Small makers of bags, shoes, upholstery and awnings need a computer-controlled flatbed knife cutting machine for leather, cloth and soft PVC. They cut by hand today, or with dies that each new pattern makes useless. Work arrives as hides, sheets and rolls.

One person must be able to run the machine. It brings the next length of a roll forward by itself and holds limp material still. It goes from thick to thin material without a manual tool change. It finds printed marks and outlines, and shows on the material where the pieces will fall. It works two shifts in a heated, dusty workshop.

The maker plans 200 machines a year. It is a medium-sized machine builder with machining, sheet-metal, welding and electrical shops, and has regional suppliers for castings, forgings, mouldings, extrusions, plating and toolmaking. Its press brake bends 1.25 m, and none of its machine tools takes a 3 m workpiece.

| Target | Value |
|---|---|
| Cutting area, for every tool | 1,600 x 2,500 mm |
| Material thickness | up to 20 mm |
| Travel speed | 1,200 mm/s |
| Accuracy of cut | 0.1 mm |
| Blade drag | up to 100 N |
| Rolls | 1,600 mm wide, 250 mm diameter, 80 kg |
| Feed of a full 2,500 mm | within 15 s |
| Floor space in use | 3.6 x 4.4 m |
| Ceiling | 2.7 m |
| Mass | up to 1,500 kg |
| Table height | 700 to 900 mm |
| Supply | 380 V three-phase, 11 kW; air at 6 bar |
| Safety | at full speed, stops before it touches anyone reaching in from front or rear |
| Factory cost | up to €14,000 |

---

**What moves, and what must stay still**

A 2.5 m table that travels 2.5 m under a fixed bridge needs 5 m of floor, and the limit is 4.4 m. So the bed stands still and a gantry travels over it. I estimate gantry, carriage and tools at 100 kg. Drag of 100 N is small beside the force that speeds this mass up, so moving mass and stiffness size the axes.

| Choice | Taken | Rejected, and why |
|---|---|---|
| Long-axis drive | rack and pinion on both sides | ball screw: at 25 mm diameter and 2.8 m it starts to whip at some 500 rpm; 1,200 mm/s at 25 mm lead needs 2,880 |
| Feed | endless felt belt | nip rollers: limp cloth creases |
| Hold-down | suction through the felt | edge clamps: cut pieces come loose |
| Thick material | oscillating blade | 45 mm wheel: at 20 mm depth it overcuts a corner by 22 mm |
| Overhead camera | portal on its own feet | mast on the bed: the gantry's reversals shake the picture |

**A straight 3 m rail on a welded frame**

The frame is welded from 80 mm square steel tube, with four legs along each side, 990 mm apart. Half the gantry, 500 N, bends an 80 x 80 x 6 side beam by 0.03 mm even if each bay is taken as simply supported.

Welding leaves the sides far less straight than that. Sending every frame out to a 3 m mill works against the cost aim. Instead, a 2 mm bed of steel-filled epoxy is cast on each welded seat bar against a ground master. A rib on the bed locates both rail and rack.

The cross beam is an aluminium extrusion 2,080 mm long, with both rail seats ground in one set-up. Its main box is about 130 x 78 mm. At mid-span, 100 N of drag bends it about 0.03 mm sideways.

**Axes: what they need and what they get**

| Axis | Need | Available, rated |
|---|---|---|
| Gantry | 100 N drag, plus acceleration of 100 kg | 2 x 480 N (2.39 N m x 5 x 0.9 / 22.5 mm) |
| Carriage | 100 N drag, plus about 24 kg | 255 N (1.27 N m, same gearing) |
| Lift, each tool | about 55 N of weight, plus the push into the material | 450 N (0.32 N m, 4 mm lead) |
| Blade steering | 0.28 N m (100 N at half the 5.5 mm blade) | 0.95 N m (3:1 belt) |

One pinion turn is 141.4 mm, so full speed takes 2,546 rpm of the motors' 3,000. The gantry runs on 20 mm profile rails, the carriage on 15 mm and the lifts on 12 mm. The lift motors have brakes, because a ball screw runs back under weight. Buffers stand 30 mm beyond the gantry's working limits and 10 mm beyond the carriage's.

**Two knives side by side**

Two identical lifting and steering modules stand 130 mm apart. One holds an oscillating knife, the other a plain drag knife for thin sheet, so nobody changes tools between them.

The oscillating blade is driven by a crank with 1 mm throw at up to 18,000 rpm. A sprung cap holds the material down round the blade. It rises 23 mm and bares 21 mm of blade, enough for 20 mm of material. The plunger is 7075 aluminium, because its mass adds to the shaking force. Counterweights balance part of it, and I estimate that 85 N remains.

**Felt, air and feeding**

The felt is 4 mm thick, so a blade can pass through the work and end 1.5 mm inside it, or 3.5 mm at the bottom of the oscillating blade's stroke. Beneath lie eight grooved aluminium plates with perforated skins. Each has its own valve, so the 7.5 kW blower serves only the covered zones. At 0.2 bar, a piece 100 mm square is held with up to 200 N.

A 0.25 kW worm gearmotor turns the front roller. Two air clamps under the beam grip the bare felt beside the material, so the gantry's own drive measures each feed. The clamps press with 220 N each.

**Seeing the work**

A camera and a short-throw projector hang from a portal of 80 mm tube. The camera's lens is 1,310 mm above the felt, so a view of 2,500 mm takes an angle of 87 degrees. A second camera on the carriage reads printed marks close up.

**How the pieces are made at 200 a year**

| Pieces | Material | Process and what it asks |
|---|---|---|
| Frame, portal, roll stand | S235 tube and plate | sawn, laser-cut, welded; vent holes in closed tubes |
| Front and rear panels | DC01, 2 mm | laser-cut and left flat, as 1,706 mm won't go in the brake |
| Doors, hoods, covers | DC01; carriage hood 5052 | laser, bend; relief at the corners |
| Top covers, beam, chain trays | 6063 | extruded, sawn, drilled; constant section |
| Uprights, carriage, heads | 6061 | milled from plate |
| Barrels | 42CrMo4 | turned and ground |
| Tool shafts | 303 | turned |
| Pinion guards | PA12 | printed; two per machine don't pay for a mould |

The side beams and top covers, over 3 m long, have to be drilled by hand. Tools for castings or mouldings would be spread over only a few hundred parts a year. Guides, racks, reducers, servos, valves and blower are catalogue parts, which also serves the cost aim.

**Cables that travel**

One cable chain lies in a tray along the left side, the other behind the beam. Cables pass from one to the other through the hollow beam. Each servo has one hybrid cable. A small board on the carriage gathers the switch leads there.

**Assembly and service**

1. Weld, paint and level the frame.
2. Fit blower, pipes, deck and rollers, and join the felt on the machine.
3. Slide in the cabinet. Cast the rail beds, then fit rails, racks and uprights.
4. Bolt the saddles to the beam, ream and dowel them together, then set the beam on the uprights.
5. Add carriage, tool modules, chains and covers, then roll stand and portal.

Slots under the reducers set the gear mesh. Closed belts slide on over pulleys that have a flange on one side only. Deck plates lift off push-in pipe seals, and the air filter hangs in two rubber couplings.

**Check against the brief**

| Target | Verdict |
|---|---|
| Cutting area | met, in width without slack: the tool modules stand about the middle of the carriage plate, so the drag knife just reaches the left edge of a centred 1,600 mm web, and the oscillating knife the right one. With both 16 mm further right, the drag knife would lose the left 16 mm. The mark camera stands between them and reaches both edges; at the plate's left side, where the laser pointer is, its axis would stop 54 mm short of the right one. Along the bed it runs 115 mm behind the blades, so it can't read marks in the front 115 mm of the area: the felt must carry them back to it, as a gantry that ran so much further forward would strike the touchscreen |
| 20 mm thickness | met: 21 mm of blade, and the clamps rise 22 mm. Their cylinders have 25 mm of stroke, and end 4 mm under the roof of the beam's hollow, with the hose's elbow; with 20 mm of stroke, the clamps would rise only 17 mm |
| 1,200 mm/s | met, at 2,546 rpm |
| 0.1 mm | missed as drawn: rack and pinion have 0.12 mm of play, too much by itself. The mesh must be set closer; then reducers, rail beds and the felt all count, and are to be tested |
| 100 N drag | met by drive force: 255 N on the weakest travel axis; grip on small pieces to be tested |
| Rolls | diameter and strength met: about 135 MPa in the turning 25 mm bar, where annealed 420 steel endures some 200; it sags about 16 mm under 80 kg; width met only if the web never wanders, as the clamp shoes begin at its edges: narrower shoes or an edge guide must give it play |
| Feed | met: 2,500 mm at 264 mm/s takes 9.5 s, after about 3 s for the gantry's run to the rear |
| Floor space | met without the light curtains and fences: 3.22 x 3.93 m with the cables on the floor and a 250 mm roll |
| Ceiling | met: 2.41 m over the cables |
| Mass | met by estimate: 1,200 to 1,300 kg |
| Table height | met: 800 mm |
| Supply | not shown, even with the blower held back: full ratings add up to 10.95 kW before motor losses, and the blower alone would lose 0.8 kW at 90 % efficiency. So its inverter is set to draw at most 6.5 kW. All else is rated 3.45 kW and draws 4.3 kW at 80 % efficiency, which makes 10.8 kW. Below 77 % it would pass 11 kW, so the draw has to be measured, and the inverter's limit lowered to suit. The suction left is to be tested |
| Safe stop | missed for a hand that passes under or over the light rays, or reaches in at the saddles, some 40 mm from the rear ray; for one that breaks a ray elsewhere, missed too: about 51 mm estimated, with 60 mm from the rear ray to the chain tray, but in the 0.065 s that this takes, a hand at 2 m/s comes 130 mm nearer |
| Cost | not costed, which must be done before release; epoxy beds, welded frame and catalogue drives serve it |
| One person | missed for an 80 kg roll: nothing in the model lifts it into the cradles, so a hoist must be added |
| Two shifts in dust | not shown: blower and cabinet have filters, but wear of guides, racks and felt has to be worked out |

Weak spots, all still open:
- The light rays lie 43 and 100 mm above the felt, so a flat hand passes under them and a raised arm over them. They don't guard the long sides, or the ends of their own arms, which reach up to 29 mm past them. Light curtains that sense a hand must stand across the front and behind the roll, with touchscreen, selector and start button outside them, and fences along the sides. Their height, distance and fit in the floor space have to be worked out from the measured stopping time.
- A piece smaller than about 100 mm square may slip under full drag, at a friction of 0.5; shallower passes or a cover film must prevent it.
- The belt's take-up covers 1.2 % of stretch. After that the felt must be shortened.
- The bearing in the knife's connecting rod has an estimated life of 5,000 h at full speed, some 310 days of two 8-hour shifts; the buyer must be asked if a planned change suits.
- The camera needs a very wide lens, 89 degrees along the bed as it hangs 30 mm off the middle. It has yet to be chosen, and its picture at the bed's ends is still to be tested.
- The projector hangs left of the bed; whether its picture covers the whole area has to be worked out from its throw.

You won't find the curtains and fences, or the controls outside them, in the model that follows yet. They hold up its release, because people can be hurt without them.

design.py (build123d, millimetres) builds the pieces and their assembly, and ends with product, the parts list, where each made piece names the folder of its shop programs. Its other words: bodies: what moves as one, the first standing still; joins: how the copies of a body hold; joints: a tree, each at 0 in the pose drawn; stops: copies that meet at the end of a range; loops: pins that close a linkage; couples: gears, screws, belts and cables; springs: their two ends; cables: drawn only; order: each copy with the way it comes from, and how far; show: about six seconds of the product at work; slings: cloth or cord fast to two bodies; carries: the load of its use; yearly: how many are made in a year; spec: the ratings, loads, sizes and flows of such a product; drives: what moves each axis; tools: tool points with their payload; tolerances: datums, sizes and fits that matter, by piece. Part 1 of 8:

FILE: design.py
"""CNC flatbed knife cutter, 1600 x 2500, with felt conveyor, two tool modules and a vision portal.

x runs across the table, y along it from the front face, z up. The machine's X axis lies along y, its Y axis along x.
"""
import math
from functools import cache

from build123d import *


# ---------------------------------------------------------------- sizes
# Bed
LENGTH = 3400
FELT_TOP, FELT_T, FELT_W = 800, 4, 1676
TUBE, TUBE_WALL, TUBE_R = 80, 5, 8
LEG_X, LEG_FIRST, LEG_PITCH = 895, 180, 990
LEG_YS = [LEG_FIRST + k * LEG_PITCH for k in range(4)]
INNER_X, OUTER_X = LEG_X - TUBE / 2, LEG_X + TUBE / 2
FRAME_FRONT, FRAME_REAR = LEG_YS[0] - TUBE / 2, LEG_YS[-1] + TUBE / 2
FRAME_MID = (FRAME_FRONT + FRAME_REAR) / 2
SKIRT_Z, FOOT_PLATE_T, FRAME_TOP = 80, 20, 794
LEG_Z, LEG_TOP = SKIRT_Z + FOOT_PLATE_T, FRAME_TOP - TUBE
LOW_Z, HIGH_Z, MIDDLE_Z = 150, 570, 530  # centres of the lower, end and middle cross tubes
BOSS_D, BOSS_L = 20, 23

# Deck and vacuum
DECK_FRONT, ZONE_W, ZONE_L, ZONE_GAP = 175, 845, 755, 1
SKIN_T, DECK_T, BEARER, SHIM_T = 3, 12, (50, 100), 1
DECK_Z = FELT_TOP - FELT_T - SKIN_T - DECK_T
ZONE_YS = [DECK_FRONT + (k + 0.5) * ZONE_L for k in range(4)]
DECK_EDGE, DECK_SCREW_X, LEDGE_SCREW_X = 13, 325, 820
BEARER_YS = [DECK_FRONT + 2 * DECK_EDGE, *(DECK_FRONT + k * ZONE_L for k in (1, 2, 3)), DECK_FRONT + 4 * ZONE_L - 2 * DECK_EDGE]
GROOVE_PITCH, GROOVE_W, GROOVE_DEPTH, PORT_X = 50, 16, 6, 275
CHANNELS, CHANNEL_W, COLLECTOR_W = 5, 44, 66
BRANCH_D, MAIN_D, BRANCH_Z, MAIN_Z = 40, 75, 685, 241
BLOWER_Y, BLOWER_PORTS, BLOWER_X = 2460, 150, 350

# Conveyor
ROLLER_D, ROLLER_L, ROLLER_Y = 140, 1680, 85
ROLLER_Z = FELT_TOP - FELT_T - ROLLER_D / 2
REAR_ROLLER_Y, TAKE_UP = 3305, 40  # the take-up lengthens the felt's loop by 1.2 %
CHEEK_X, CHEEK_T, FLANGE_BOLTS = 870, 10, 99
IDLER_D = 60
FEED_MOTOR_Y, FEED_MOTOR_Z, FEED_BELT_X = 300, 496, 941
FEED_TEETH, FEED_PITCH = (22, 44), 8

# Covers
CORNER_W, CORNER_T, CORNER_R, CORNER_TOP = 105, 2, 70, 170
CORNER_KNEE, CORNER_SLANT = 270, 70
SKIN_X = INNER_X + CORNER_W
PANEL_T, PANEL_W, PANEL_TOP = 2, 1706, 647
PANEL_Y = FRAME_FRONT - PANEL_T
REAR_PANEL_TOP = 630
OPENING_W, OPENING_Z, OPENING_H = 1400, 215, 305
DOOR_W, DOOR_H, DOOR_DEPTH, DOOR_PIVOT = 696, 300, 20, 10
SHEET = 1.5
STOP_Y, CONTROL_Z = 120, 471
REAR_STOP_Z = 620  # on the rear corners' faces, toward the roll

# Gantry
BEAM_Y, BEAM_Z, BEAM_L, BEAM_H, BEAM_DEPTH = 1675, 857, 2080, 100, 130
Y_RAIL_ZS = (10, 90)
SEAT_T, BED_T, X_RAIL_Z, X_BLOCK_SPAN = 8, 2, 764, 120
SEAT_X = OUTER_X + SEAT_T + BED_T
UPRIGHT_X, UPRIGHT_T, UPRIGHT_L, UPRIGHT_Z, SADDLE_T = SEAT_X + 30, 15, 260, 640, 20
UPRIGHT_Y = BEAM_Y + 117
HOOD_X, ARM_X, ARM_W, ARM_H, ARM_Z, ARM_REACH = 1122, 1095, 30, 130, 900, 310
MODULE, PINION_TEETH, REDUCTION, RACK = 1.5, 30, 5, 17  # rack and reducers
PINION_R, TOOTH_PITCH = MODULE * PINION_TEETH / 2, MODULE * math.pi
X_PINION_Y, X_PINION_Z, X_MESH_SET, MESH_SET = UPRIGHT_Y - 80, 696, 0.6, 1  # the reducers sit in slots, to set the mesh
X_WORK, X_OVERTRAVEL = (-1255, 1245), 30  # the controller's limits, and the way from there to the buffers
X_RANGE = (X_WORK[0] - X_OVERTRAVEL, X_WORK[1] + X_OVERTRAVEL)
Y_WORK, Y_OVERTRAVEL = (-944, 786), 10  # both tools cover x from -800 to 800
Y_RANGE = (Y_WORK[0] - Y_OVERTRAVEL, Y_WORK[1] + Y_OVERTRAVEL)
Z_RANGE = (-61.5, 38.5)  # at its lower stop a blade is 1.5 deep in the felt, and the oscillating one's stroke ends 0.5 over the deck
CLAMP_X, CLAMP_LIFT, CLAMP_STROKE = 820, 22, 25  # the clamps grip the bare felt, beside the material, and rise clear of 20

# Carriage and tool modules
CARRIAGE_X, MODULE_PITCH = 95, 130
CARRIAGE_SPAN, CARRIAGE_ZS, CARRIAGE_T = (-150, 118), (846, 1172), 12
CARRIAGE_BACK = BEAM_Y - 28
TOOL_REACH, HEAD_Z = 140, 945
TOOL_Y = CARRIAGE_BACK - CARRIAGE_T - TOOL_REACH
HEAD_R, HEAD_H, BASE_W, BASE_T = 34, 62, 88, 8
SLIDE_W, SLIDE_FRONT, SLIDE_BACK = 86, 89, 119
SCREW_Y, SCREW_LEAD, Z_RAIL_X = 106, 4, 28
STEER_Y, STEER_TEETH, STEER_PITCH = 63.1, (20, 60), 3
COVER_T, COVER_FRONT, COVER_ZS = 1.2, 39.5, (65, 280)
SHANK_D, BARREL_D, BARREL_ZS = 25, 40, (-12, 101)
THROW, CRANK_Z, SWIVEL_Z, CAP_TRAVEL = 1, 166, 136, 23

# Portal, screen and roll stand
PORTAL_X, PORTAL_Y, PORTAL_Z, POST, POST_WALL = 1470, 1460, 2340, 80, 4
SLEEVE_L, SLEEVE_BOLTS, SLEEVE_T = 445, (255, 410), 4
LAMP_X, LAMP_L, LAMP_OFFSET, LAMP_H = 440, 1200, 710, 55
SCREEN_ARM, SCREEN_ARM_Y, SCREEN_ARM_Z = 60, -155, 625
SCREEN_CASE, SCREEN_Z, SCREEN_TILT = (275, 190, 46), 927, 15
ROLL_Y, ROLL_Z, ROLL_BAR_D, STAND_X = 3580, 857, 25, 885

# Metric screws: pitch, clearance hole, head of the cap screw, key, nut across flats and height
PITCH = {3: 0.5, 4: 0.7, 5: 0.8, 6: 1, 8: 1.25, 10: 1.5, 12: 1.75, 20: 2.5}
CLEAR = {3: 3.4, 4: 4.5, 5: 5.5, 6: 6.6, 8: 9, 10: 11, 14: 15.5}
HEAD = {3: 5.5, 4: 7, 5: 8.5, 6: 10, 8: 13}
KEY = {3: 2.5, 4: 3, 5: 4, 6: 5, 8: 6}
NUT = {5: (8, 4.7), 6: (10, 5.2), 10: (16, 8.4), 14: (21, 12.8), 20: (30, 18)}
WASHER = {5: (5.3, 10, 1), 6: (6.4, 12, 1.6)}  # ISO 7089
TIGHT, SLIDING = -0.01, 0.02  # on the reamed holes of a dowel
SINK_M3 = 6.72  # the head of ISO 10642
LEAD_IN = 0.5  # the chamfer at the mouth of a bearing's seat
CLINCH = {3: (4.2, 6.3, 1.5), 4: (5.4, 7.9, 2), 6: (8.7, 11, 4)}  # self-clinching nuts: hole, body and its height
RIVET_HOLE, RIVET_L = 11, 17  # rivet nuts M8

UP, DOWN, RIGHT, LEFT, BACK, FRONT = (0, 0, 1), (0, 0, -1), (1, 0, 0), (-1, 0, 0), (0, 1, 0), (0, -1, 0)
SIDES = (-1, 1)
CUT = Mode.SUBTRACT
STANDING = (Align.CENTER, Align.CENTER, Align.MIN)
PLACES = {}  # the name of a piece: where each of its copies stands


# ---------------------------------------------------------------- features, used inside BuildPart
def facing(point, way):
    """The place at a point whose z points that way."""
    return Plane(point, x_dir=BACK if way[0] else RIGHT, z_dir=way).location


def about(size):
    return -size / 2, size / 2


def grid(xs, ys, zs):
    return [(x, y, z) for x in xs for y in ys for z in zs]


def row(count, pitch):
    return [(k - (count - 1) / 2) * pitch for k in range(count)]


def circle(d, angles, z=0, y=0):
    return [(d / 2 * math.cos(math.radians(a)), y + d / 2 * math.sin(math.radians(a)), z) for a in angles]


def moved(points, x=0, y=0, z=0):
    return [(p[0] + x, p[1] + y, p[2] + z) for p in points]


def block(xs, ys, zs, mode=Mode.ADD):
    with Locations((min(xs), min(ys), min(zs))):
        Box(abs(xs[1] - xs[0]), abs(ys[1] - ys[0]), abs(zs[1] - zs[0]), align=Align.MIN, mode=mode)


def pegs(points, way, d, length, mode=Mode.ADD):
    with Locations(*[facing(p, way) for p in points]):
        Cylinder(d / 2, length, align=STANDING, mode=mode)


def drill(points, way, d, depth):
    pegs(points, way, d, depth, CUT)


def tap(points, way, m, depth):
    """Blind threads, with the core hole two pitches deeper and the drill's point."""
    core, floor = round(m - PITCH[m], 1), depth + 2 * PITCH[m]
    with BuildPart(mode=Mode.PRIVATE) as cutter:
        turned([(0, 0), (m / 2, 0), (m / 2, depth), (core / 2, depth), (core / 2, floor), (0, floor + 0.3 * core)])
    with Locations(*[facing(p, way) for p in points]):
        add(cutter.part, mode=CUT)


def counterbore(points, way, m, through, depth=None):
    drill(points, way, CLEAR[m], through)
    drill(points, way, HEAD[m] + 1, depth or m + 0.5)


def seat(point, way, d, depth):
    """A bore with a lead-in at its mouth."""
    with BuildPart(mode=Mode.PRIVATE) as cutter:
        turned([(0, 0), (d / 2 + LEAD_IN, 0), (d / 2, LEAD_IN), (d / 2, depth), (0, depth)])
    with Locations(facing(point, way)):
        add(cutter.part, mode=CUT)


def plane_across(axis, at):
    return {"x": Plane.YZ.offset(at), "y": Plane.XZ.offset(-at), "z": Plane.XY.offset(at)}[axis]


def outline(corners, plane):
    """A sketch through corners (u, v) or (u, v, radius)."""
    with BuildSketch(plane) as sketch:
        Polygon(*[c[:2] for c in corners], align=None)
        for u, v, r in [c for c in corners if len(c) == 3]:
            fillet(sketch.vertices().sort_by_distance((u, v, 0))[0], r)
    return sketch.sketch


def prism(corners, axis, span, mode=Mode.ADD):
    """An outline in the other two coordinates, extruded along the axis."""
    way = {"x": RIGHT, "y": BACK, "z": UP}[axis]
    extrude(outline(corners, plane_across(axis, min(span))), abs(span[1] - span[0]), dir=way, mode=mode)


def oblong(us, vs, r):
    return [(us[0], vs[0], r), (us[1], vs[0], r), (us[1], vs[1], r), (us[0], vs[1], r)]


def slots(centres, length, width, angle, axis, span, mode=CUT):
    with BuildSketch(plane_across(axis, min(span)), mode=Mode.PRIVATE) as sketch:
        with Locations(*centres):
            SlotOverall(length, width, rotation=angle)
    extrude(sketch.sketch, abs(span[1] - span[0]), dir={"x": RIGHT, "y": BACK, "z": UP}[axis], mode=mode)


def key_slot(width, start, end, floor):
    """Along z, open toward +y."""
    slots([(0, (start + end) / 2)], end - start, width, 90, "y", (floor, floor + 5))


def hexagon(flats, zs, mode=Mode.ADD):
    prism([p[:2] for p in circle(flats / math.cos(math.pi / 6), range(0, 360, 60))], "z", zs, mode)


def turned(profile, mode=Mode.ADD):
    """A profile of (radius, z), revolved about z."""
    revolve(outline(profile, Plane.XZ), Axis.Z, mode=mode)


def steps(*lands, bore=0, edge=0.5, mode=Mode.ADD):
    """A stepped round: z0, then (diameter, z) for each land in turn, with a lead-in at both ends."""
    z, profile = lands[0], []
    for d, top in lands[1:]:
        profile += [(d / 2, z), (d / 2, top)]
        z = top
    if edge:
        (r0, z0), (r1, z1) = profile[0], profile[-1]
        profile = [(r0 - edge, z0), (r0, z0 + edge), *profile[1:-1], (r1, z1 - edge), (r1 - edge, z1)]
    turned([(bore / 2, lands[0]), *profile, (bore / 2, z)], mode)


def box_tube(w, h, wall, r, axis, span):
    prism(oblong(about(w), about(h), r), axis, span)
    prism(oblong(about(w - 2 * wall), about(h - 2 * wall), max(r - wall, 0.5)), axis, span, CUT)


def strip(path, t, axis, span):
    """Bent sheet: one face follows the path, the metal lies to its left. A corner is (u, v, inside radius)."""
    points = [Vector(*p[:2]) for p in path]
    ways = [(b - a).normalized() for a, b in zip(points, points[1:])]
    lefts = [Vector(-w.Y, w.X) for w in ways]
    near, far = [path[0]], [tuple(points[0] + lefts[0] * t)[:2]]
    for k in range(1, len(path) - 1):
        mitre = points[k] + (lefts[k - 1] + lefts[k]) * (t / (1 + lefts[k - 1].dot(lefts[k])))
        inward, r = ways[k - 1].cross(ways[k]).Z > 0, path[k][2]
        near.append((*path[k][:2], r + t * inward))
        far.append((mitre.X, mitre.Y, r + t * (not inward)))
    prism([*near, path[-1], tuple(points[-1] + lefts[-1] * t)[:2], *far[::-1]], axis, span)


def pan(w, l, t, sides, front=0, back=0):
    """A folded pan on z = 0: flanges of height sides at both x, and front and back at the y edges; bend radius t."""
    relief = 2 * t + 0.5
    y0, y1 = -l / 2 + relief * bool(front), l / 2 - relief * bool(back)
    strip([(-w / 2, sides), (-w / 2, 0, t), (w / 2, 0, t), (w / 2, sides)], t, "y", (y0, y1))
    for way, height in ((-1, front), (1, back)):
        if height:
            path = [(way * (l / 2 - 4 * t), 0), (way * l / 2, 0, t), (way * l / 2, height)]
            strip(path[::way], t, "x", about(w - 2 * relief))
            block(about(w - 2 * t - 0.6), (way * l / 2, way * (l / 2 - t)), (relief, height))


def hollow(d, bore, length):
    pegs([(0, 0, 0)], UP, d, length)
    drill([(0, 0, 0)], UP, bore, length)


# ---------------------------------------------------------------- places
def both_sides(x, y, z):
    """Left and right, the left one turned half round."""
    return [Pos(-x, y, z) * Rot(0, 0, 180), Pos(x, y, z)]


def sunk(screws, depth):
    """The places of nuts that lie this far under these screws' heads."""
    return [screw * Pos(0, 0, -depth) for screw in screws]


def behind(screws, depth):
    """The same, for nuts that face the other way."""
    return [place * Rot(180, 0, 0) for place in sunk(screws, depth)]


def on(parents, points, way):
    """Screws at these points of each parent, their heads toward way."""
    return [parent * facing(p, way) for parent in parents for p in points]


def each(parents, *places):
    return [parent * place for parent in parents for place in places]


def tapped(m, points, way, depth, pitch=None, male=False):
    """The threads of a bought unit."""
    return [{"male": male, "d": m, "pitch": pitch or PITCH[m], "from": list(p), "to": list(Vector(p) + Vector(way) * depth)} for p in points]


# ---------------------------------------------------------------- standard parts
@cache
def make_cap_screw(m, length):
    """ISO 4762."""
    with BuildPart() as p:
        steps(-length, (m, 0), (HEAD[m], m), edge=m / 10)
        hexagon(KEY[m], (0.45 * m, m), CUT)
    return p.part


@cache
def make_button_screw(m, length):
    """ISO 7380."""
    r, high = {3: 5.7, 4: 7.6, 5: 9.5, 6: 10.5, 8: 14}[m] / 2, 0.55 * m
    with BuildPart() as p:
        turned([(0, -length), (m / 2, -length), (m / 2, 0), (r, 0), (r, 0.15 * high), (0.85 * r, 0.5 * high), (0.42 * r, high), (0, high)])
        hexagon(0.6 * m, (0.3 * high, high), CUT)
    return p.part


@cache
def make_pan_screw(m, length):
    """ISO 7045."""
    with BuildPart() as p:
        turned([(0, -length), (m / 2, -length), (m / 2, 0), (m, 0), (m, 0.775 * m, m / 2), (0, 0.775 * m)])
        for w, l in ((0.25, 1.1), (1.1, 0.25)):
            block(about(w * m), about(l * m), (0.3 * m, m), CUT)
    return p.part


@cache
def make_flat_screw(m, length):
    """ISO 10642."""
    with BuildPart() as p:
        turned([(0, -length), (m / 2, -length), (m / 2, -0.62 * m), (1.12 * m, 0), (0, 0)])
        hexagon(0.6 * m, (-0.45 * m, 0), CUT)
    return p.part


@cache
def make_set_screw(m, length):
    """ISO 4026."""
    with BuildPart() as p:
        steps(-length, (m, 0), edge=m / 10)
        hexagon(m / 2, (-0.4 * length, 0), CUT)
    return p.part


@cache
def make_bolt(m, length):
    """ISO 4017."""
    with BuildPart() as p:
        hexagon(NUT[m][0], (0, {5: 3.5, 6: 4, 10: 6.4, 14: 8.8}[m]))
        pegs([(0, 0, 0)], DOWN, m, length)
    return p.part


@cache
def make_nut(m, flats=None, height=None):
    """ISO 4032, unless sizes are given."""
    with BuildPart() as p:
        hexagon(flats or NUT[m][0], (0, height or NUT[m][1]))
        drill([(0, 0, 0)], UP, m, height or NUT[m][1])
    return p.part


@cache
def make_lock_nut():
    """ISO 7040, M5."""
    with BuildPart() as p:
        hexagon(8, (0, 4.7))
        pegs([(0, 0, 0)], UP, 7.5, 6.2)
        drill([(0, 0, 0)], UP, 5, 6.2)
    return p.part


@cache
def make_clinch_nut(m):
    hole, body, high = CLINCH[m]
    with BuildPart() as p:
        steps(-0.9, (hole, 0), (body, high), bore=m, edge=0)
    return p.part


@cache
def make_rivet_nut(wall):
    """As set, flush with the tube's face, its bulge behind the wall."""
    with BuildPart() as p:
        steps(-RIVET_L, (RIVET_HOLE, -wall - 2), (RIVET_HOLE + 3, -wall), (RIVET_HOLE, 0), bore=8, edge=0)
    return p.part


@cache
def make_key(width, height, length):
    """DIN 6885 A, along z; it stands on y = 0."""
    with BuildPart() as p:
        slots([(0, length / 2)], length, width, 90, "y", (0, height), Mode.ADD)
    return p.part


@cache
def make_dowel(d, length):
    """ISO 2338."""
    with BuildPart() as p:
        steps(0, (d, length), edge=d / 10)
    return p.part


@cache
def make_ring(bore, outside, width):
    """A bearing's ring, a bush, a washer or a spring as fitted."""
    with BuildPart() as p:
        hollow(outside, bore, width)
    return p.part


def make_inner_ring(bore, outside, width):
    return make_ring(bore, bore + 0.32 * (outside - bore), width)


def make_outer_ring(bore, outside, width):
    return make_ring(bore + 0.32 * (outside - bore) + 0.1, outside, width)


@cache
def make_gland():
    """M12 cable gland."""
    with BuildPart() as p:
        steps(-8, (12, 5.5), (16.7, 17), (13, 22), bore=6.5)
        hexagon(15, (0, 3.5))
        drill([(0, 0, 0)], UP, 6.5, 4)
    return p.part


@cache
def make_grommet(hole, wall, bore):
    with BuildPart() as p:
        steps(-wall - 2, (hole + 1.5, -wall), (hole, 0), (hole + 4, 2), bore=bore)
    return p.part


@cache
def make_edge_trim(length, width, wall, slit=None):
    """Lines a slot that lies along x. With a slit, two soft lips close it round the cables."""
    with BuildPart() as p:
        for grow, zs, mode in ((0, (-wall, 0), Mode.ADD), (1.5, (-wall - 2, -wall), Mode.ADD), (4, (0, 2), Mode.ADD), (-5, (-wall - 2, 1 if slit else 2), CUT)):
            slots([(0, 0)], length + grow, width + grow, 0, "z", zs, mode)
        if slit:
            slots([(0, 0)], length - 10, slit, 0, "z", (0, 2))
    return p.part


def pulley_r(teeth, pitch):
    """The radius over the tips of an HTD pulley."""
    return teeth * pitch / (2 * math.pi) - {3: 0.38, 8: 0.69}[pitch]


def pulley_teeth(teeth, pitch, zs):
    with BuildSketch(Plane.XY.offset(zs[0]), mode=Mode.PRIVATE) as sketch:
        Circle(pulley_r(teeth, pitch))
        with PolarLocations(pulley_r(teeth, pitch) - 0.1 * pitch, teeth):
            Circle(0.31 * pitch, mode=CUT)
    extrude(sketch.sketch, zs[1] - zs[0])


@cache
def make_belt(teeth, pitch, distance, width):
    """A toothed belt: the large pulley at the origin, the small one along y. It is drawn as its back, without the teeth"""
    small, large = (pulley_r(n, pitch) for n in teeth)
    lean = math.asin((large - small) / distance)
    with BuildPart() as p:
        for back, mode in ((0.35 * pitch, Mode.ADD), (0, CUT)):
            a, b = [Vector((r + back) * math.cos(lean), y + (r + back) * math.sin(lean)) for r, y in ((large, 0), (small, distance))]
            with BuildSketch():
                with BuildLine():
                    Line(a, b)
                    ThreePointArc(b, (0, distance + small + back), (-b.X, b.Y))
                    Line((-b.X, b.Y), (-a.X, a.Y))
                    ThreePointArc((-a.X, a.Y), (0, -large - back), a)
                make_face()
            extrude(amount=width, dir=UP, mode=mode)
    return p.part


# ---------------------------------------------------------------- welded frame
SIDE_SCREW_ZS, SIDE_SCREW_Y = (160, 425, 670), 20
IDLER_Z = ROLLER_Z - ROLLER_D / 2 - FELT_T - IDLER_D / 2
IDLER_SCREW_ZS = (40, 70)
TOP_COVER_SCREWS = row(6, 560)
UPPER_PANEL_SCREWS, LOWER_PANEL_SCREWS, PANEL_SCREW_DROP = (-775, 0, 775), (-825, 0, 825), 20
STAND_ARM_X, STAND_BOLTS = 680, grid((-42, 42), [0], (-22, 22))
CABINET_SCREW_X, CABINET_BEARER_Y = 600, 420
BLOWER_FEET = grid((80, 290), (-170, 170), [0])
ISLAND_SCREWS, FRAME_EARTH_Y = (-90, 90), 720
INVERTER_X, INVERTER_PLATE_SCREWS = 400, about(100)


@cache
def make_leg(middle):
    with BuildPart() as p:
        box_tube(TUBE, TUBE, TUBE_WALL, TUBE_R, "z", (0, LEG_TOP - LEG_Z))
        drill(grid([TUBE / 2], about(2 * SIDE_SCREW_Y), [z - LEG_Z for z in SIDE_SCREW_ZS]), LEFT, 5, TUBE_WALL)
        if middle:
            drill(grid([-TUBE / 2], [0], [IDLER_Z + z - LEG_Z for z in IDLER_SCREW_ZS]), RIGHT, 5, TUBE_WALL)
    return p.part


@cache
def make_foot_plate():
    with BuildPart() as p:
        prism(oblong(about(TUBE), about(TUBE), TUBE_R), "z", (0, FOOT_PLATE_T))
        drill([(0, 0, 0)], UP, 20, FOOT_PLATE_T)
    return p.part


@cache
def make_foot():
    with BuildPart() as p:
        turned([(0, 0), (40, 0), (40, 14, 3), (16, 22), (16, 30), (10, 30), (10, 125), (0, 125)])
        hexagon(24, (30, 42))
    return p.part


@cache
def make_side_beam():
    with BuildPart() as p:
        box_tube(TUBE, TUBE, 6, TUBE_R, "y", about(FRAME_REAR - FRAME_FRONT))
        drill(grid([0], [LENGTH / 2 - FRAME_MID + y for y in TOP_COVER_SCREWS], [TUBE / 2]), DOWN, 4, 6)
        drill([(0, FRAME_EARTH_Y - FRAME_MID, -TUBE / 2)], UP, 6, 6)
    return p.part


@cache
def make_side_rail():
    with BuildPart() as p:
        box_tube(TUBE, TUBE, TUBE_WALL, TUBE_R, "y", about(LEG_PITCH - TUBE))
        drill([(0, 0, -TUBE / 2)], UP, 8.5, TUBE_WALL)  # vent for welding
    return p.part


@cache
def make_cross_tube(kind):
    with BuildPart() as p:
        box_tube(TUBE, TUBE, TUBE_WALL, TUBE_R, "x", about(2 * INNER_X))
        drill([(100, 0, -TUBE / 2)], UP, 8.5, TUBE_WALL)  # vent for welding
        if kind in ("front", "rear", "low"):
            drill(grid(LOWER_PANEL_SCREWS if kind == "low" else UPPER_PANEL_SCREWS, [-TUBE / 2], [-PANEL_SCREW_DROP]), BACK, RIVET_HOLE, TUBE_WALL)
        if kind == "rear":
            drill([q for s in SIDES for q in moved(STAND_BOLTS, s * STAND_ARM_X, -TUBE / 2)], BACK, RIVET_HOLE, TUBE_WALL)
        if kind == "low":
            drill(grid(about(2 * CABINET_SCREW_X), [10], [TUBE / 2]), DOWN, 5, TUBE_WALL)
        if kind == "middle":
            drill(grid(ISLAND_SCREWS, [-TUBE / 2], [0]), BACK, 5, TUBE_WALL)
        if kind in ("middle", "main"):
            drill(grid([INVERTER_X + x for x in INVERTER_PLATE_SCREWS], [-TUBE / 2], [0]), BACK, 5, TUBE_WALL)
        if kind == "main":
            drill([(0, 0, TUBE / 2)], DOWN, 5, TUBE_WALL)
    return p.part


@cache
def make_cabinet_bearer():
    with BuildPart() as p:
        box_tube(60, 40, 5, 6, "x", about(2 * INNER_X))
        drill(grid(about(2 * CABINET_SCREW_X), [0], [20]), DOWN, 5, 5)
    return p.part


BAY_Y = (LEG_YS[2] + LEG_YS[3]) / 2


@cache
def make_blower_bearer():
    with BuildPart() as p:
        box_tube(60, 40, 5, 6, "y", about(LEG_PITCH - TUBE))
        drill([(0, BLOWER_Y - BAY_Y + y, 20) for _, y, _ in BLOWER_FEET[:2]], DOWN, RIVET_HOLE, 5)
    return p.part


X_RAIL_MID = UPRIGHT_Y + sum(X_RANGE) / 2
X_BLOCK_L, STRIKER_T = 78, 12
STRIKER_Y = (X_BLOCK_SPAN + X_BLOCK_L) / 2 + 1
X_RAIL_L = X_RANGE[1] - X_RANGE[0] + 2 * (STRIKER_Y + STRIKER_T)
X_RAIL_HOLES, X_RACK_HOLES, X_RACK_TEETH = row(46, 60), row(22, 125), 582
X_RACK_MID = X_PINION_Y + 13 * TOOTH_PITCH
RACK_HOLE, RACK_END_HOLE = 9, 22  # from the pitch line; the flag's second hole, beyond the last of the row
X_RACK_Z = X_PINION_Z + PINION_R
BUFFER_D, BUFFER_L, X_BUFFER, X_STOP_T, X_STOP_SCREW_ZS, SEAT_H, SEAT_Z = 22, 19, (25, 40, 20), 24, about(24), 70, 751
X_STOP_Y = X_RAIL_L / 2 + X_BUFFER[2] + X_STOP_T / 2
BED_RIB = 3


def with_ends(holes):
    return [holes[0] - RACK_END_HOLE, *holes, holes[-1] + RACK_END_HOLE]


SEAT_HOLES = grid([0], X_RAIL_HOLES, [X_RAIL_Z - SEAT_Z]) + grid([0], [X_RACK_MID - X_RAIL_MID + y for y in with_ends(X_RACK_HOLES)], [X_RACK_Z + RACK_HOLE - SEAT_Z])


@cache
def make_seat_bar():
    """Flat bar under the rail's bed. Its face is masked from paint, and tapped after welding."""
    with BuildPart() as p:
        block(about(SEAT_T), about(2 * X_STOP_Y + X_STOP_T + 4), about(SEAT_H))
        drill(moved(SEAT_HOLES, x=-SEAT_T / 2), RIGHT, 5, SEAT_T)
        drill(grid([-SEAT_T / 2], about(2 * X_STOP_Y), [X_RAIL_Z - SEAT_Z + z for z in X_STOP_SCREW_ZS]), RIGHT, 8, SEAT_T)
    return p.part


@cache
def make_rail_bed(side):
    """Steel-filled epoxy, cast on the seat bar against a ground master that is set by laser, the second side from the first. It takes up the weldment's error,
    and its rib is the datum of rail and rack."""
    with BuildPart() as p:
        block((0, side * BED_T), about(X_RAIL_L), about(SEAT_H))
        block((0, side * (BED_T + BED_RIB)), about(X_RAIL_L), (X_RACK_Z + RACK - MODULE - SEAT_Z, X_RAIL_Z - 10 - SEAT_Z))
        drill(SEAT_HOLES, (side, 0, 0), CLEAR[5], BED_T)
    return p.part


LEDGE, LEDGE_T, LEDGE_L = (100, 65), 10, 60
LEDGE_TOP = DECK_Z - BEARER[1] - SHIM_T


@cache
def make_ledge():
    """A length of angle that hangs on a side beam, and carries one end of a deck tube."""
    (high, wide), t = LEDGE, LEDGE_T
    with BuildPart() as p:
        prism([(0, 0), (wide, 0), (wide, t), (t, t), (t, high), (0, high)], "y", about(LEDGE_L))
        drill([(INNER_X - LEDGE_SCREW_X, 0, 0)], UP, 8, t)
    return p.part


JACK_Y, JACK_X, JACK_Z, JACK_L = 43, 21, 6, 70


@cache
def make_cheek(rear):
    """Carries a flange bearing; the origin is on the roller's axis, the frame toward +y. The rear one has slots for the take-up."""
    root = REAR_ROLLER_Y - FRAME_REAR if rear else FRAME_FRONT - ROLLER_Y
    throat, tip, r = (22, -TAKE_UP - 18, 17) if rear else (18, -30, 10)
    with BuildPart() as p:
        prism([(root, -125), (root, 67), (tip, 67, r), (tip, 18), (throat, 18, 12), (throat, -18, 12), (tip, -18), (tip, -72, r)], "x", (0, CHEEK_T))
        if rear:
            slots([(1.5 - TAKE_UP / 2, z) for z in about(FLANGE_BOLTS)], TAKE_UP + 3 + CLEAR[14], CLEAR[14], 0, "x", (0, CHEEK_T))
        else:
            drill(grid([0], [0], about(FLANGE_BOLTS)), RIGHT, CLEAR[14], CHEEK_T)
    return p.part


@cache
def make_jack_lug():
    with BuildPart() as p:
        prism([(0, -20), (JACK_X + 14, -20, 6), (JACK_X + 14, 20, 6), (0, 20)], "y", about(12))
        drill([(JACK_X, -6, 0)], BACK, 10, 12)
    return p.part


FEED_PLATE_X, FEED_BOLTS = -915, grid([0], about(60), about(60))


@cache
def make_feed_plate():
    """Slotted, to tension the feed belt."""
    root = FRAME_FRONT + TUBE - FEED_MOTOR_Y
    with BuildPart() as p:
        prism([(root, -70), (60, -50, 10), (60, 50, 10), (root, 70)], "x", (-10, 0))
        drill([(0, 0, 0)], LEFT, 40, 10)
        slots([bolt[1:] for bolt in FEED_BOLTS], CLEAR[8] + 12, CLEAR[8], 90, "x", (-10, 0))
    return p.part


@cache
def make_boss():
    with BuildPart() as p:
        steps(0, (BOSS_D, BOSS_L), bore=8)
    return p.part


CORNER_BOSS_Y, CORNER_BOSS_ZS = 20, (240, 480)  # from the frame's end
SCREEN_BOSSES = [(FRAME_FRONT + CORNER_BOSS_Y, 590), (FRAME_FRONT + CORNER_BOSS_Y, 700), (330, 750)]
CORNER_BOSSES = [(s, y, z) for y in (FRAME_FRONT + CORNER_BOSS_Y, FRAME_REAR - CORNER_BOSS_Y) for s in SIDES for z in CORNER_BOSS_ZS]
LEG_PLACES = [place for y in LEG_YS for place in both_sides(LEG_X, y, 0)]
ROLLERS = [Pos(0, y, ROLLER_Z) for y in (ROLLER_Y, REAR_ROLLER_Y)]
PLACES |= {
    "Corner leg": each(LEG_PLACES[:2] + LEG_PLACES[6:], Pos(0, 0, LEG_Z)),
    "Middle leg": each(LEG_PLACES[2:6], Pos(0, 0, LEG_Z)),
    "Foot plate": each(LEG_PLACES, Pos(0, 0, SKIRT_Z)),
    "Levelling foot": LEG_PLACES,
    "Foot nut": each(LEG_PLACES, Pos(0, 0, SKIRT_Z - NUT[20][1])),
    "Side beam": [Pos(s * LEG_X, FRAME_MID, FRAME_TOP - TUBE / 2) for s in SIDES],
    "Side rail": [place for y in LEG_YS[:3] for place in both_sides(LEG_X, y + LEG_PITCH / 2, LOW_Z)],
    "Front cross tube": [Pos(0, LEG_YS[0], HIGH_Z)],
    "Rear cross tube": [Pos(0, LEG_YS[3], HIGH_Z) * Rot(0, 0, 180)],
    "Low end tube": [Pos(0, LEG_YS[0], LOW_Z), Pos(0, LEG_YS[3], LOW_Z) * Rot(0, 0, 180)],
    "Middle cross tube": [Pos(0, y, MIDDLE_Z) for y in LEG_YS[1:3]],
    "Low middle tube": [Pos(0, y, LOW_Z) for y in LEG_YS[1:3]],
    "Cabinet bearer": [Pos(0, CABINET_BEARER_Y, LOW_Z + 20)],
    "Blower bearer": [Pos(BLOWER_X + x, BAY_Y, LOW_Z - 10) for x, _, _ in BLOWER_FEET[::2]],
    "Seat bar": [Pos(s * (OUTER_X + SEAT_T / 2), X_RAIL_MID, SEAT_Z) for s in SIDES],
    "Left rail bed": [Pos(BED_T - SEAT_X, X_RAIL_MID, SEAT_Z)],
    "Right rail bed": [Pos(SEAT_X - BED_T, X_RAIL_MID, SEAT_Z)],
    "Deck ledge": [place * Rot(0, 0, 180) for y in BEARER_YS for place in both_sides(INNER_X, y, LEDGE_TOP - LEDGE_T)],
    "Front cheek": each(ROLLERS[:1], Pos(-CHEEK_X - CHEEK_T, 0, 0), Pos(CHEEK_X, 0, 0)),
    "Rear cheek": each(ROLLERS[1:], Pos(-CHEEK_X, 0, 0) * Rot(0, 0, 180), Pos(CHEEK_X + CHEEK_T, 0, 0) * Rot(0, 0, 180)),
    "Jack lug": each(ROLLERS[1:], *both_sides(CHEEK_X + CHEEK_T, -JACK_Y, JACK_Z)),
    "Gearmotor plate": [Pos(FEED_PLATE_X, FEED_MOTOR_Y, FEED_MOTOR_Z)],
    "Frame boss": [facing((s * OUTER_X, y, z), (s, 0, 0)) for s, y, z in CORNER_BOSSES + [(1, *spot) for spot in SCREEN_BOSSES]],
}


# ---------------------------------------------------------------- vacuum deck
DECK_SCREWS = grid(about(2 * DECK_SCREW_X), about(ZONE_L - 2 * DECK_EDGE), [DECK_T])
GROOVE_XS, SKIN_HOLE_YS, CHANNEL_YS = row(16, GROOVE_PITCH), row(14, GROOVE_PITCH), row(CHANNELS, 2 * GROOVE_PITCH)
PORT_D = 48


@cache
def make_deck_tube():
    top = BEARER[1] / 2
    with BuildPart() as p:
        box_tube(*BEARER, 5, 2, "x", about(2 * (INNER_X - LEDGE_T - 5)))
        drill(grid(about(2 * LEDGE_SCREW_X), [0], [top]), DOWN, 15, 5)
        drill(grid(about(2 * LEDGE_SCREW_X), [0], [-top]), UP, CLEAR[8], 5)
        drill(grid([s * ZONE_W / 2 + x for s in SIDES for x in about(2 * DECK_SCREW_X)], about(2 * DECK_EDGE), [top]), DOWN, 5, 5)
    return p.part


@cache
def make_deck_shim():
    """Chosen to level the deck on the welded frame."""
    with BuildPart() as p:
        block(about(40), about(BEARER[0]), (0, SHIM_T))
        drill([(0, 0, 0)], UP, CLEAR[8], SHIM_T)
    return p.part


@cache
def make_deck_plate():
    """One vacuum zone: grooves lead from under the skin's holes to five cross channels, and these to a collector with the port. The lands between carry the skin."""
    floor = (DECK_T - GROOVE_DEPTH, DECK_T)
    with BuildPart() as p:
        block(about(ZONE_W - ZONE_GAP), about(ZONE_L - ZONE_GAP), (0, DECK_T))
        slots([(x, 0) for x in GROOVE_XS], 2 * SKIN_HOLE_YS[-1] + 2 * GROOVE_W, GROOVE_W, 90, "z", floor)
        for y in CHANNEL_YS:
            block((GROOVE_XS[0], GROOVE_XS[-1]), [y + dy for dy in about(CHANNEL_W)], floor, CUT)
        block([PORT_X + dx for dx in about(COLLECTOR_W)], (CHANNEL_YS[0], CHANNEL_YS[-1]), floor, CUT)
        drill([(PORT_X, 0, 0)], UP, PORT_D, DECK_T)
        counterbore(DECK_SCREWS, DOWN, 5, DECK_T)
    return p.part


@cache
def make_deck_skin():
    with BuildPart() as p:
        block(about(ZONE_W - ZONE_GAP), about(ZONE_L - ZONE_GAP), (0, SKIN_T))
        drill(grid(GROOVE_XS, SKIN_HOLE_YS, [0]), UP, 3.5, SKIN_T)
        drill(moved(DECK_SCREWS, z=-DECK_T), UP, 11, SKIN_T)
    return p.part


@cache
def make_port_seal():
    """A lipped rubber ring in the plate's port, which the pipe is pushed into, so that a plate lifts off; its lips are drawn as a plain ring"""
    with BuildPart() as p:
        steps(-10, (PORT_D + 8, 0), (PORT_D + 1, DECK_T - GROOVE_DEPTH), bore=BRANCH_D - 1.8)
    return p.part


# PVC solvent sockets: for each pipe its bore, the fitting's outside, and the socket's floor and mouth from the fitting's centre
SOCKET = {BRANCH_D: (36, 49, 21, 47), MAIN_D: (69, 88, 40, 84)}
VALVE_FLOOR, CROSS_FLOOR = 39, 45
NIPPLE_L = DECK_Z + DECK_T - GROOVE_DEPTH - BRANCH_Z - SOCKET[BRANCH_D][2]
VALVE_X = CROSS_FLOOR + NIPPLE_L + VALVE_FLOOR
PORT_WORLD_X = ZONE_W / 2 + PORT_X
TEE_Y = BLOWER_Y - BLOWER_PORTS / 2


def sockets(*arms):
    """The body of a fitting: each arm is (way, pipe, socket's floor)."""
    for way, d, floor in arms:
        pegs([(0, 0, 0)], way, SOCKET[d][1], floor + SOCKET[d][3] - SOCKET[d][2])
    for way, d, floor in arms:
        drill([(0, 0, 0)], way, SOCKET[d][0], floor)
        drill([Vector(way) * floor], way, d + 0.1, SOCKET[d][3])


@cache
def make_pipe(d, length):
    with BuildPart() as p:
        hollow(d, SOCKET[d][0], length)
    return p.part


@cache
def make_elbow():
    bore, outside, floor, mouth = SOCKET[BRANCH_D]
    with BuildPart() as p:
        for d, mode in ((outside - 2, Mode.ADD), (bore, CUT)):
            with BuildSketch(Plane.XY.offset(floor + 4)):
                Circle(d / 2)
            revolve(axis=Axis((floor + 4, 0, floor + 4), FRONT), revolution_arc=90, mode=mode)
        for way in (UP, RIGHT):
            pegs([Vector(way) * floor], way, outside, mouth - floor)
            drill([Vector(way) * floor], way, BRANCH_D + 0.1, mouth)
    return p.part


@cache
def make_zone_valve():
    with BuildPart() as p:
        pegs([(0, 0, 0)], UP, 34, 50)
        pegs([(0, 0, 50)], UP, 64, 60)
        pegs([(0, 0, 110)], UP, 12, 12)
        pegs(grid((-50, 34), [0], [0]), RIGHT, 62, 16)  # union nuts
        sockets((LEFT, BRANCH_D, VALVE_FLOOR), (RIGHT, BRANCH_D, VALVE_FLOOR))
    return p.part


@cache
def make_main_fitting(cross):
    floor = SOCKET[MAIN_D][2]
    branches = [(LEFT, BRANCH_D, CROSS_FLOOR), (RIGHT, BRANCH_D, CROSS_FLOOR)] if cross else [(RIGHT, MAIN_D, CROSS_FLOOR)]
    with BuildPart() as p:
        sockets((FRONT, MAIN_D, floor), (BACK, MAIN_D, floor), *branches)
    return p.part


@cache
def make_main_plug():
    with BuildPart() as p:
        steps(0, (MAIN_D, 44), (SOCKET[MAIN_D][1], 49))
        drill([(0, 0, 0)], UP, SOCKET[MAIN_D][0] - 4, 42)
    return p.part


@cache
def make_relief_valve():
    """Lets air in at 0.2 bar under, so that the blower stays cool when every zone is covered or shut."""
    with BuildPart() as p:
        steps(0, (MAIN_D, 44), (SOCKET[MAIN_D][1], 60), (70, 150), (24, 175))
        drill([(0, 0, 0)], UP, SOCKET[MAIN_D][0] - 4, 56)
        for angle in range(0, 360, 60):
            with Locations(Rot(0, 0, angle) * Pos(35, 0, 105)):
                Box(10, 14, 60, mode=CUT)
    return p.part


CLIP_H = MAIN_Z - LOW_Z - TUBE / 2


@cache
def make_pipe_clip():
    with BuildPart() as p:
        block(about(84), about(24), (0, CLIP_H))
        drill([(0, -12, CLIP_H)], BACK, MAIN_D + 0.1, 24)
        drill([(0, 0, 0)], UP, CLEAR[5], 5)
        drill([(0, 0, 5)], UP, 12, 12)
    return p.part


REST_H = MAIN_Z - SOCKET[BRANCH_D][1] / 2 - LOW_Z - TUBE / 2


@cache
def make_pipe_rest():
    """Stuck on a side rail, it carries a branch by its lower elbow."""
    with BuildPart() as p:
        block(about(20), about(40), (0, REST_H))
    return p.part


MOUNT_H = 20
BLOWER_Z = LOW_Z + 10 + MOUNT_H
BLOWER_AXIS, SPIGOT_L, SLEEVE_GAP = 235, 26, 4


@cache
def make_blower():
    """Side-channel blower on its feet; the origin is under the roots of its two spigots."""
    ports = grid([0], about(BLOWER_PORTS), [MAIN_Z - BLOWER_Z])
    with BuildPart() as p:
        with BuildSketch(Plane.XY.offset(BLOWER_AXIS)):
            with Locations((420, 112.5)):
                RectangleRounded(140, 225, 45)
            with Locations((420, 45)):
                Rectangle(140, 90)
        revolve(axis=Axis((0, 0, BLOWER_AXIS), RIGHT))
        pegs([(10, 0, BLOWER_AXIS + 5)], RIGHT, 236, 340)
        for angle in range(-30, 211, 20):
            with Locations(Pos(210, 0, BLOWER_AXIS + 5) * Rot(angle, 0, 0) * Pos(0, 122, 0)):
                Box(230, 18, 5)
        block((150, 270), about(120), (BLOWER_AXIS + 110, BLOWER_AXIS + 180))
        pegs(ports, RIGHT, 112, 380)
        for x, _, _ in BLOWER_FEET[::2]:
            block((x - 25, x + 25), about(390), (0, 8))
            block((x - 25, x + 25), about(220), (8, 40))
        drill(BLOWER_FEET, UP, CLEAR[8], 8)
        pegs(ports, LEFT, MAIN_D, SPIGOT_L)
        drill(moved(ports, x=-SPIGOT_L), RIGHT, SOCKET[MAIN_D][0], 420 + SPIGOT_L)
        block((400, 440), about(BLOWER_PORTS), (MAIN_Z - BLOWER_Z - 10, MAIN_Z - BLOWER_Z + 30), CUT)
    return p.part


@cache
def make_blower_mount():
    with BuildPart() as p:
        steps(-16, (8, 0), (40, MOUNT_H))
        drill([(0, 0, MOUNT_H)], DOWN, 8, 11)
    return p.part


FILTER_STUB_L = 70
FILTER_X = CROSS_FLOOR + FILTER_STUB_L + SLEEVE_GAP
FILTER_L = BLOWER_X - SPIGOT_L - SLEEVE_GAP - FILTER_X


@cache
def make_filter():
    """It hangs in two rubber couplings, and comes out for cleaning."""
    with BuildPart() as p:
        steps(0, (MAIN_D, SPIGOT_L), (150, FILTER_L - SPIGOT_L), (MAIN_D, FILTER_L), bore=SOCKET[MAIN_D][0])
    return p.part


@cache
def make_pipe_coupling():
    """A rubber sleeve with a worm-drive clip at each end, as tightened."""
    with BuildPart() as p:
        steps(-26, (85, -22), (87, -10), (85, 10), (87, 22), (85, 26), bore=MAIN_D - 0.4)
        for z in about(32):
            block((42, 52), about(22), (z - 6, z + 6))
    return p.part


HOSE_R, HOSE_WALL, SILENCER_L = 90, 2, 200
EXHAUST = (BLOWER_X - SPIGOT_L - HOSE_R, MAIN_Z + 2 * HOSE_R)  # x and z of the silencer
SILENCER_SCREWS = grid(about(96), about(96), [0])
HOSE_RUN = FRAME_REAR - SILENCER_L + SPIGOT_L - TEE_Y - BLOWER_PORTS - HOSE_R


@cache
def make_exhaust_hose():
    """From the blower's outlet, up over the last branch and back to the silencer. The origin is on the outlet's mouth; the clips on its cuffs are drawn as rings"""
    r = HOSE_R
    with BuildPart() as p:
        for d, mode in ((MAIN_D + 2 * HOSE_WALL, Mode.ADD), (MAIN_D - 0.4, CUT)):
            pegs([(0, 0, 0)], RIGHT, d, SPIGOT_L - 2, mode)
            for plane, axis in ((Plane.YZ, Axis((0, 0, r), BACK)), (Plane((-r, 0, r)), Axis((-r, r, r), LEFT))):
                with BuildSketch(plane):
                    Circle(d / 2)
                revolve(axis=axis, revolution_arc=90, mode=mode)
            pegs([(-r, r, 2 * r)], BACK, d, HOSE_RUN, mode)
            if mode == Mode.ADD:
                pegs([(6, 0, 0)], RIGHT, d + 2, 12)
                pegs([(-r, r + HOSE_RUN - 18, 2 * r)], BACK, d + 2, 12)
    return p.part


@cache
def make_silencer():
    """Its flange lies behind the rear panel, and it blows out into the room."""
    with BuildPart() as p:
        prism(oblong(about(120), about(120), 10), "z", (0, 5))
        pegs([(0, 0, 0)], UP, 110, SILENCER_L - 40)
        pegs([(0, 0, 0)], UP, MAIN_D, SILENCER_L)
        drill([(0, 0, 0)], UP, SOCKET[MAIN_D][0], SILENCER_L)
        drill(SILENCER_SCREWS, UP, 5, 5)
    return p.part


@cache
def make_valve_island():
    with BuildPart() as p:
        block(about(200), (-30, 0), about(50))
        for x in row(10, 16):
            block((x - 7, x + 7), (-62, -30), (-20, 38))
        drill(grid(ISLAND_SCREWS, [0], [0]), FRONT, CLEAR[5], 30)
    return p.part


ZONES = [place for y in ZONE_YS for place in both_sides(0, y, 0)]
BRANCH_FLOOR, MAIN_FLOOR = SOCKET[BRANCH_D][2], SOCKET[MAIN_D][2]
UPPER_PIPE_L, DROP_PIPE_L = LEG_X - PORT_WORLD_X - 2 * BRANCH_FLOOR, BRANCH_Z - MAIN_Z - 2 * BRANCH_FLOOR
LOWER_PIPE_L = LEG_X - BRANCH_FLOOR - VALVE_X - VALVE_FLOOR
MAIN_PIPE_LS = [b - a - 2 * MAIN_FLOOR for a, b in ((ZONE_YS[0], ZONE_YS[1]), (ZONE_YS[2], TEE_Y), (TEE_Y, ZONE_YS[3]))]
BLOWER = Pos(BLOWER_X, BLOWER_Y, BLOWER_Z)
ISLAND = Pos(0, LEG_YS[2] - TUBE / 2, MIDDLE_Z)
SILENCER = facing((EXHAUST[0], FRAME_REAR, EXHAUST[1]), FRONT)

PLACES |= {
    "Deck tube": [Pos(0, y, DECK_Z - BEARER[1] / 2) for y in BEARER_YS],
    "Deck shim": [Pos(x, y, LEDGE_TOP) for y in BEARER_YS for x in about(2 * LEDGE_SCREW_X)],
    "Deck tube screw": on([Pos(0, y, DECK_Z - BEARER[1] + 5) for y in BEARER_YS], grid(about(2 * LEDGE_SCREW_X), [0], [0]), UP),
    "Deck plate": each(ZONES, Pos(ZONE_W / 2, 0, DECK_Z)),
    "Deck skin": each(ZONES, Pos(ZONE_W / 2, 0, DECK_Z + DECK_T)),
    "Deck screw": on(each(ZONES, Pos(ZONE_W / 2, 0, DECK_Z - 5.5)), DECK_SCREWS, UP),
    "Port seal": each(ZONES, Pos(PORT_WORLD_X, 0, DECK_Z)),
    "Deck nipple": each(ZONES, Pos(PORT_WORLD_X, 0, BRANCH_Z + BRANCH_FLOOR)),
    "Deck elbow": each(ZONES, Pos(PORT_WORLD_X, 0, BRANCH_Z)),
    "Upper pipe": on(ZONES, [(PORT_WORLD_X + BRANCH_FLOOR, 0, BRANCH_Z)], RIGHT),
    "Upper elbow": each(ZONES, Pos(LEG_X, 0, BRANCH_Z) * Rot(0, 180, 0)),
    "Drop pipe": each(ZONES, Pos(LEG_X, 0, MAIN_Z + BRANCH_FLOOR)),
    "Lower elbow": each(ZONES, Pos(LEG_X, 0, MAIN_Z) * Rot(0, 0, 180)),
    "Lower pipe": on(ZONES, [(VALVE_X + VALVE_FLOOR, 0, MAIN_Z)], RIGHT),
    "Zone valve": each(ZONES, Pos(VALVE_X, 0, MAIN_Z)),
    "Valve nipple": on(ZONES, [(CROSS_FLOOR, 0, MAIN_Z)], RIGHT),
    "Main cross": [Pos(0, y, MAIN_Z) for y in ZONE_YS],
    "Main tee": [Pos(0, TEE_Y, MAIN_Z)],
    "Main pipe": [facing((0, y + MAIN_FLOOR, MAIN_Z), BACK) for y in ZONE_YS[:2]],
    "Tee pipe": [facing((0, ZONE_YS[2] + MAIN_FLOOR, MAIN_Z), BACK)],
    "Tail pipe": [facing((0, TEE_Y + MAIN_FLOOR, MAIN_Z), BACK)],
    "Main plug": [facing((0, ZONE_YS[0] - MAIN_FLOOR, MAIN_Z), FRONT)],
    "Relief valve": [facing((0, ZONE_YS[3] + MAIN_FLOOR, MAIN_Z), BACK)],
    "Pipe saddle": [Pos(0, y, MAIN_Z - CLIP_H) for y in LEG_YS[1:3]],
    "Pipe rest": each(ZONES, Pos(INNER_X + 18, 0, LOW_Z + TUBE / 2)),
    "Saddle clip screw": [Pos(0, y, MAIN_Z - CLIP_H + 5) for y in LEG_YS[1:3]],
    "Blower": [BLOWER],
    "Blower mount": on([BLOWER], moved(BLOWER_FEET, z=-MOUNT_H), UP),
    "Blower nut": on([BLOWER], moved(BLOWER_FEET, z=-MOUNT_H), UP),
    "Blower screw": on([BLOWER], moved(BLOWER_FEET, z=8), UP),
    "Filter stub": [facing((CROSS_FLOOR, TEE_Y, MAIN_Z), RIGHT)],
    "Air filter": [facing((FILTER_X, TEE_Y, MAIN_Z), RIGHT)],
    "Pipe coupling": [facing((x, TEE_Y, MAIN_Z), RIGHT) * Rot(0, 0, 90) for x in (FILTER_X - SLEEVE_GAP / 2, FILTER_X + FILTER_L + SLEEVE_GAP / 2)],
    "Exhaust hose": [Pos(BLOWER_X - SPIGOT_L, TEE_Y + BLOWER_PORTS, MAIN_Z)],
    "Silencer": [SILENCER],
    "Silencer screw": on([SILENCER], moved(SILENCER_SCREWS, z=-PANEL_T), DOWN),
    "Valve island": [ISLAND],
    "Island screw": on([ISLAND], grid(ISLAND_SCREWS, [-30], [0]), FRONT),
}


# ---------------------------------------------------------------- conveyor
DISC_T, DISC_SPIGOT, STUB_D, JOURNAL_D = 10, 14, 30, 25
STUB_X = ROLLER_L / 2 - DISC_SPIGOT
JOURNAL_X = CHEEK_X + CHEEK_T + 2
FEED_DISTANCE = math.hypot(FEED_MOTOR_Y - ROLLER_Y, ROLLER_Z - FEED_MOTOR_Z)
FEED_BELT_W, INSERT_SCREW_Z = 12, 31.5
STUB_END, STUB_KEY = FEED_BELT_X + FEED_BELT_W - STUB_X, (8, 7, 28)
KEY_SEAT = (STUB_KEY[0] + 0.04, STUB_END - STUB_KEY[2] - 3.02, STUB_END - 2.98, JOURNAL_D / 2 - 4)  # width, from, to, floor


@cache
def make_felt():
    with BuildPart() as p:
        for d, mode in ((ROLLER_D + 2 * FELT_T, Mode.ADD), (ROLLER_D, CUT)):
            slots([(0, 0)], REAR_ROLLER_Y - ROLLER_Y + d, d, 0, "x", about(FELT_W), mode)
    return p.part


@cache
def make_roller_tube():
    """Drawn tube, coated after welding; it is too long to be skimmed between centres"""
    with BuildPart() as p:
        hollow(ROLLER_D, ROLLER_D - 8, ROLLER_L)
    return p.part


@cache
def make_roller_disc():
    with BuildPart() as p:
        steps(-DISC_SPIGOT, (ROLLER_D - 8.3, 0), (ROLLER_D + 2 * FELT_T, DISC_T), bore=STUB_D + 0.1, edge=1)
    return p.part


@cache
def make_stub(driven):
    """The origin is at its inner end. The driven one has a seat for the pulley's key."""
    end = STUB_END if driven else JOURNAL_X + 38 - STUB_X
    with BuildPart() as p:
        steps(0, (STUB_D, JOURNAL_X - STUB_X), (JOURNAL_D - 0.02, end), edge=1)
        if driven:
            key_slot(*KEY_SEAT)
    return p.part


@cache
def make_flange_housing():
    """UCFL205, for M14 bolts"""
    with BuildPart() as p:
        prism([(34, -14), (34, 14), (12, 65, 12), (-12, 65, 12), (-34, 14), (-34, -14), (-12, -65, 12), (12, -65, 12)], "z", (0, 13))
        pegs([(0, 0, 0)], UP, 68, 27)
        drill([(0, 0, 0)], UP, 34.1, 27)
        drill([(0, 0, 9)], UP, 44.1, 14)
        drill(grid([0], about(FLANGE_BOLTS), [0]), UP, 16, 13)
    return p.part


@cache
def make_flange_insert():
    with BuildPart() as p:
        steps(2, (34, 9.05), (44, 22.95), (34, 36), bore=JOURNAL_D)
        drill([(0, 0, INSERT_SCREW_Z)], RIGHT, 6, 17)
    return p.part


@cache
def make_idler_shell():
    with BuildPart() as p:
        steps(-ROLLER_L / 2, (IDLER_D, ROLLER_L / 2), bore=12.1, edge=1)
        drill([(0, 0, 20 - ROLLER_L / 2)], UP, IDLER_D - 4, ROLLER_L - 40)
    return p.part


@cache
def make_idler_axle():
    end, shell = INNER_X - 7, ROLLER_L / 2 + 0.1  # each shoulder stands 1 clear of its bracket
    with BuildPart() as p:
        steps(-end - 6.5, (12, -end), (16, -shell), (12, shell), (16, end), (12, end + 6.5))
    return p.part
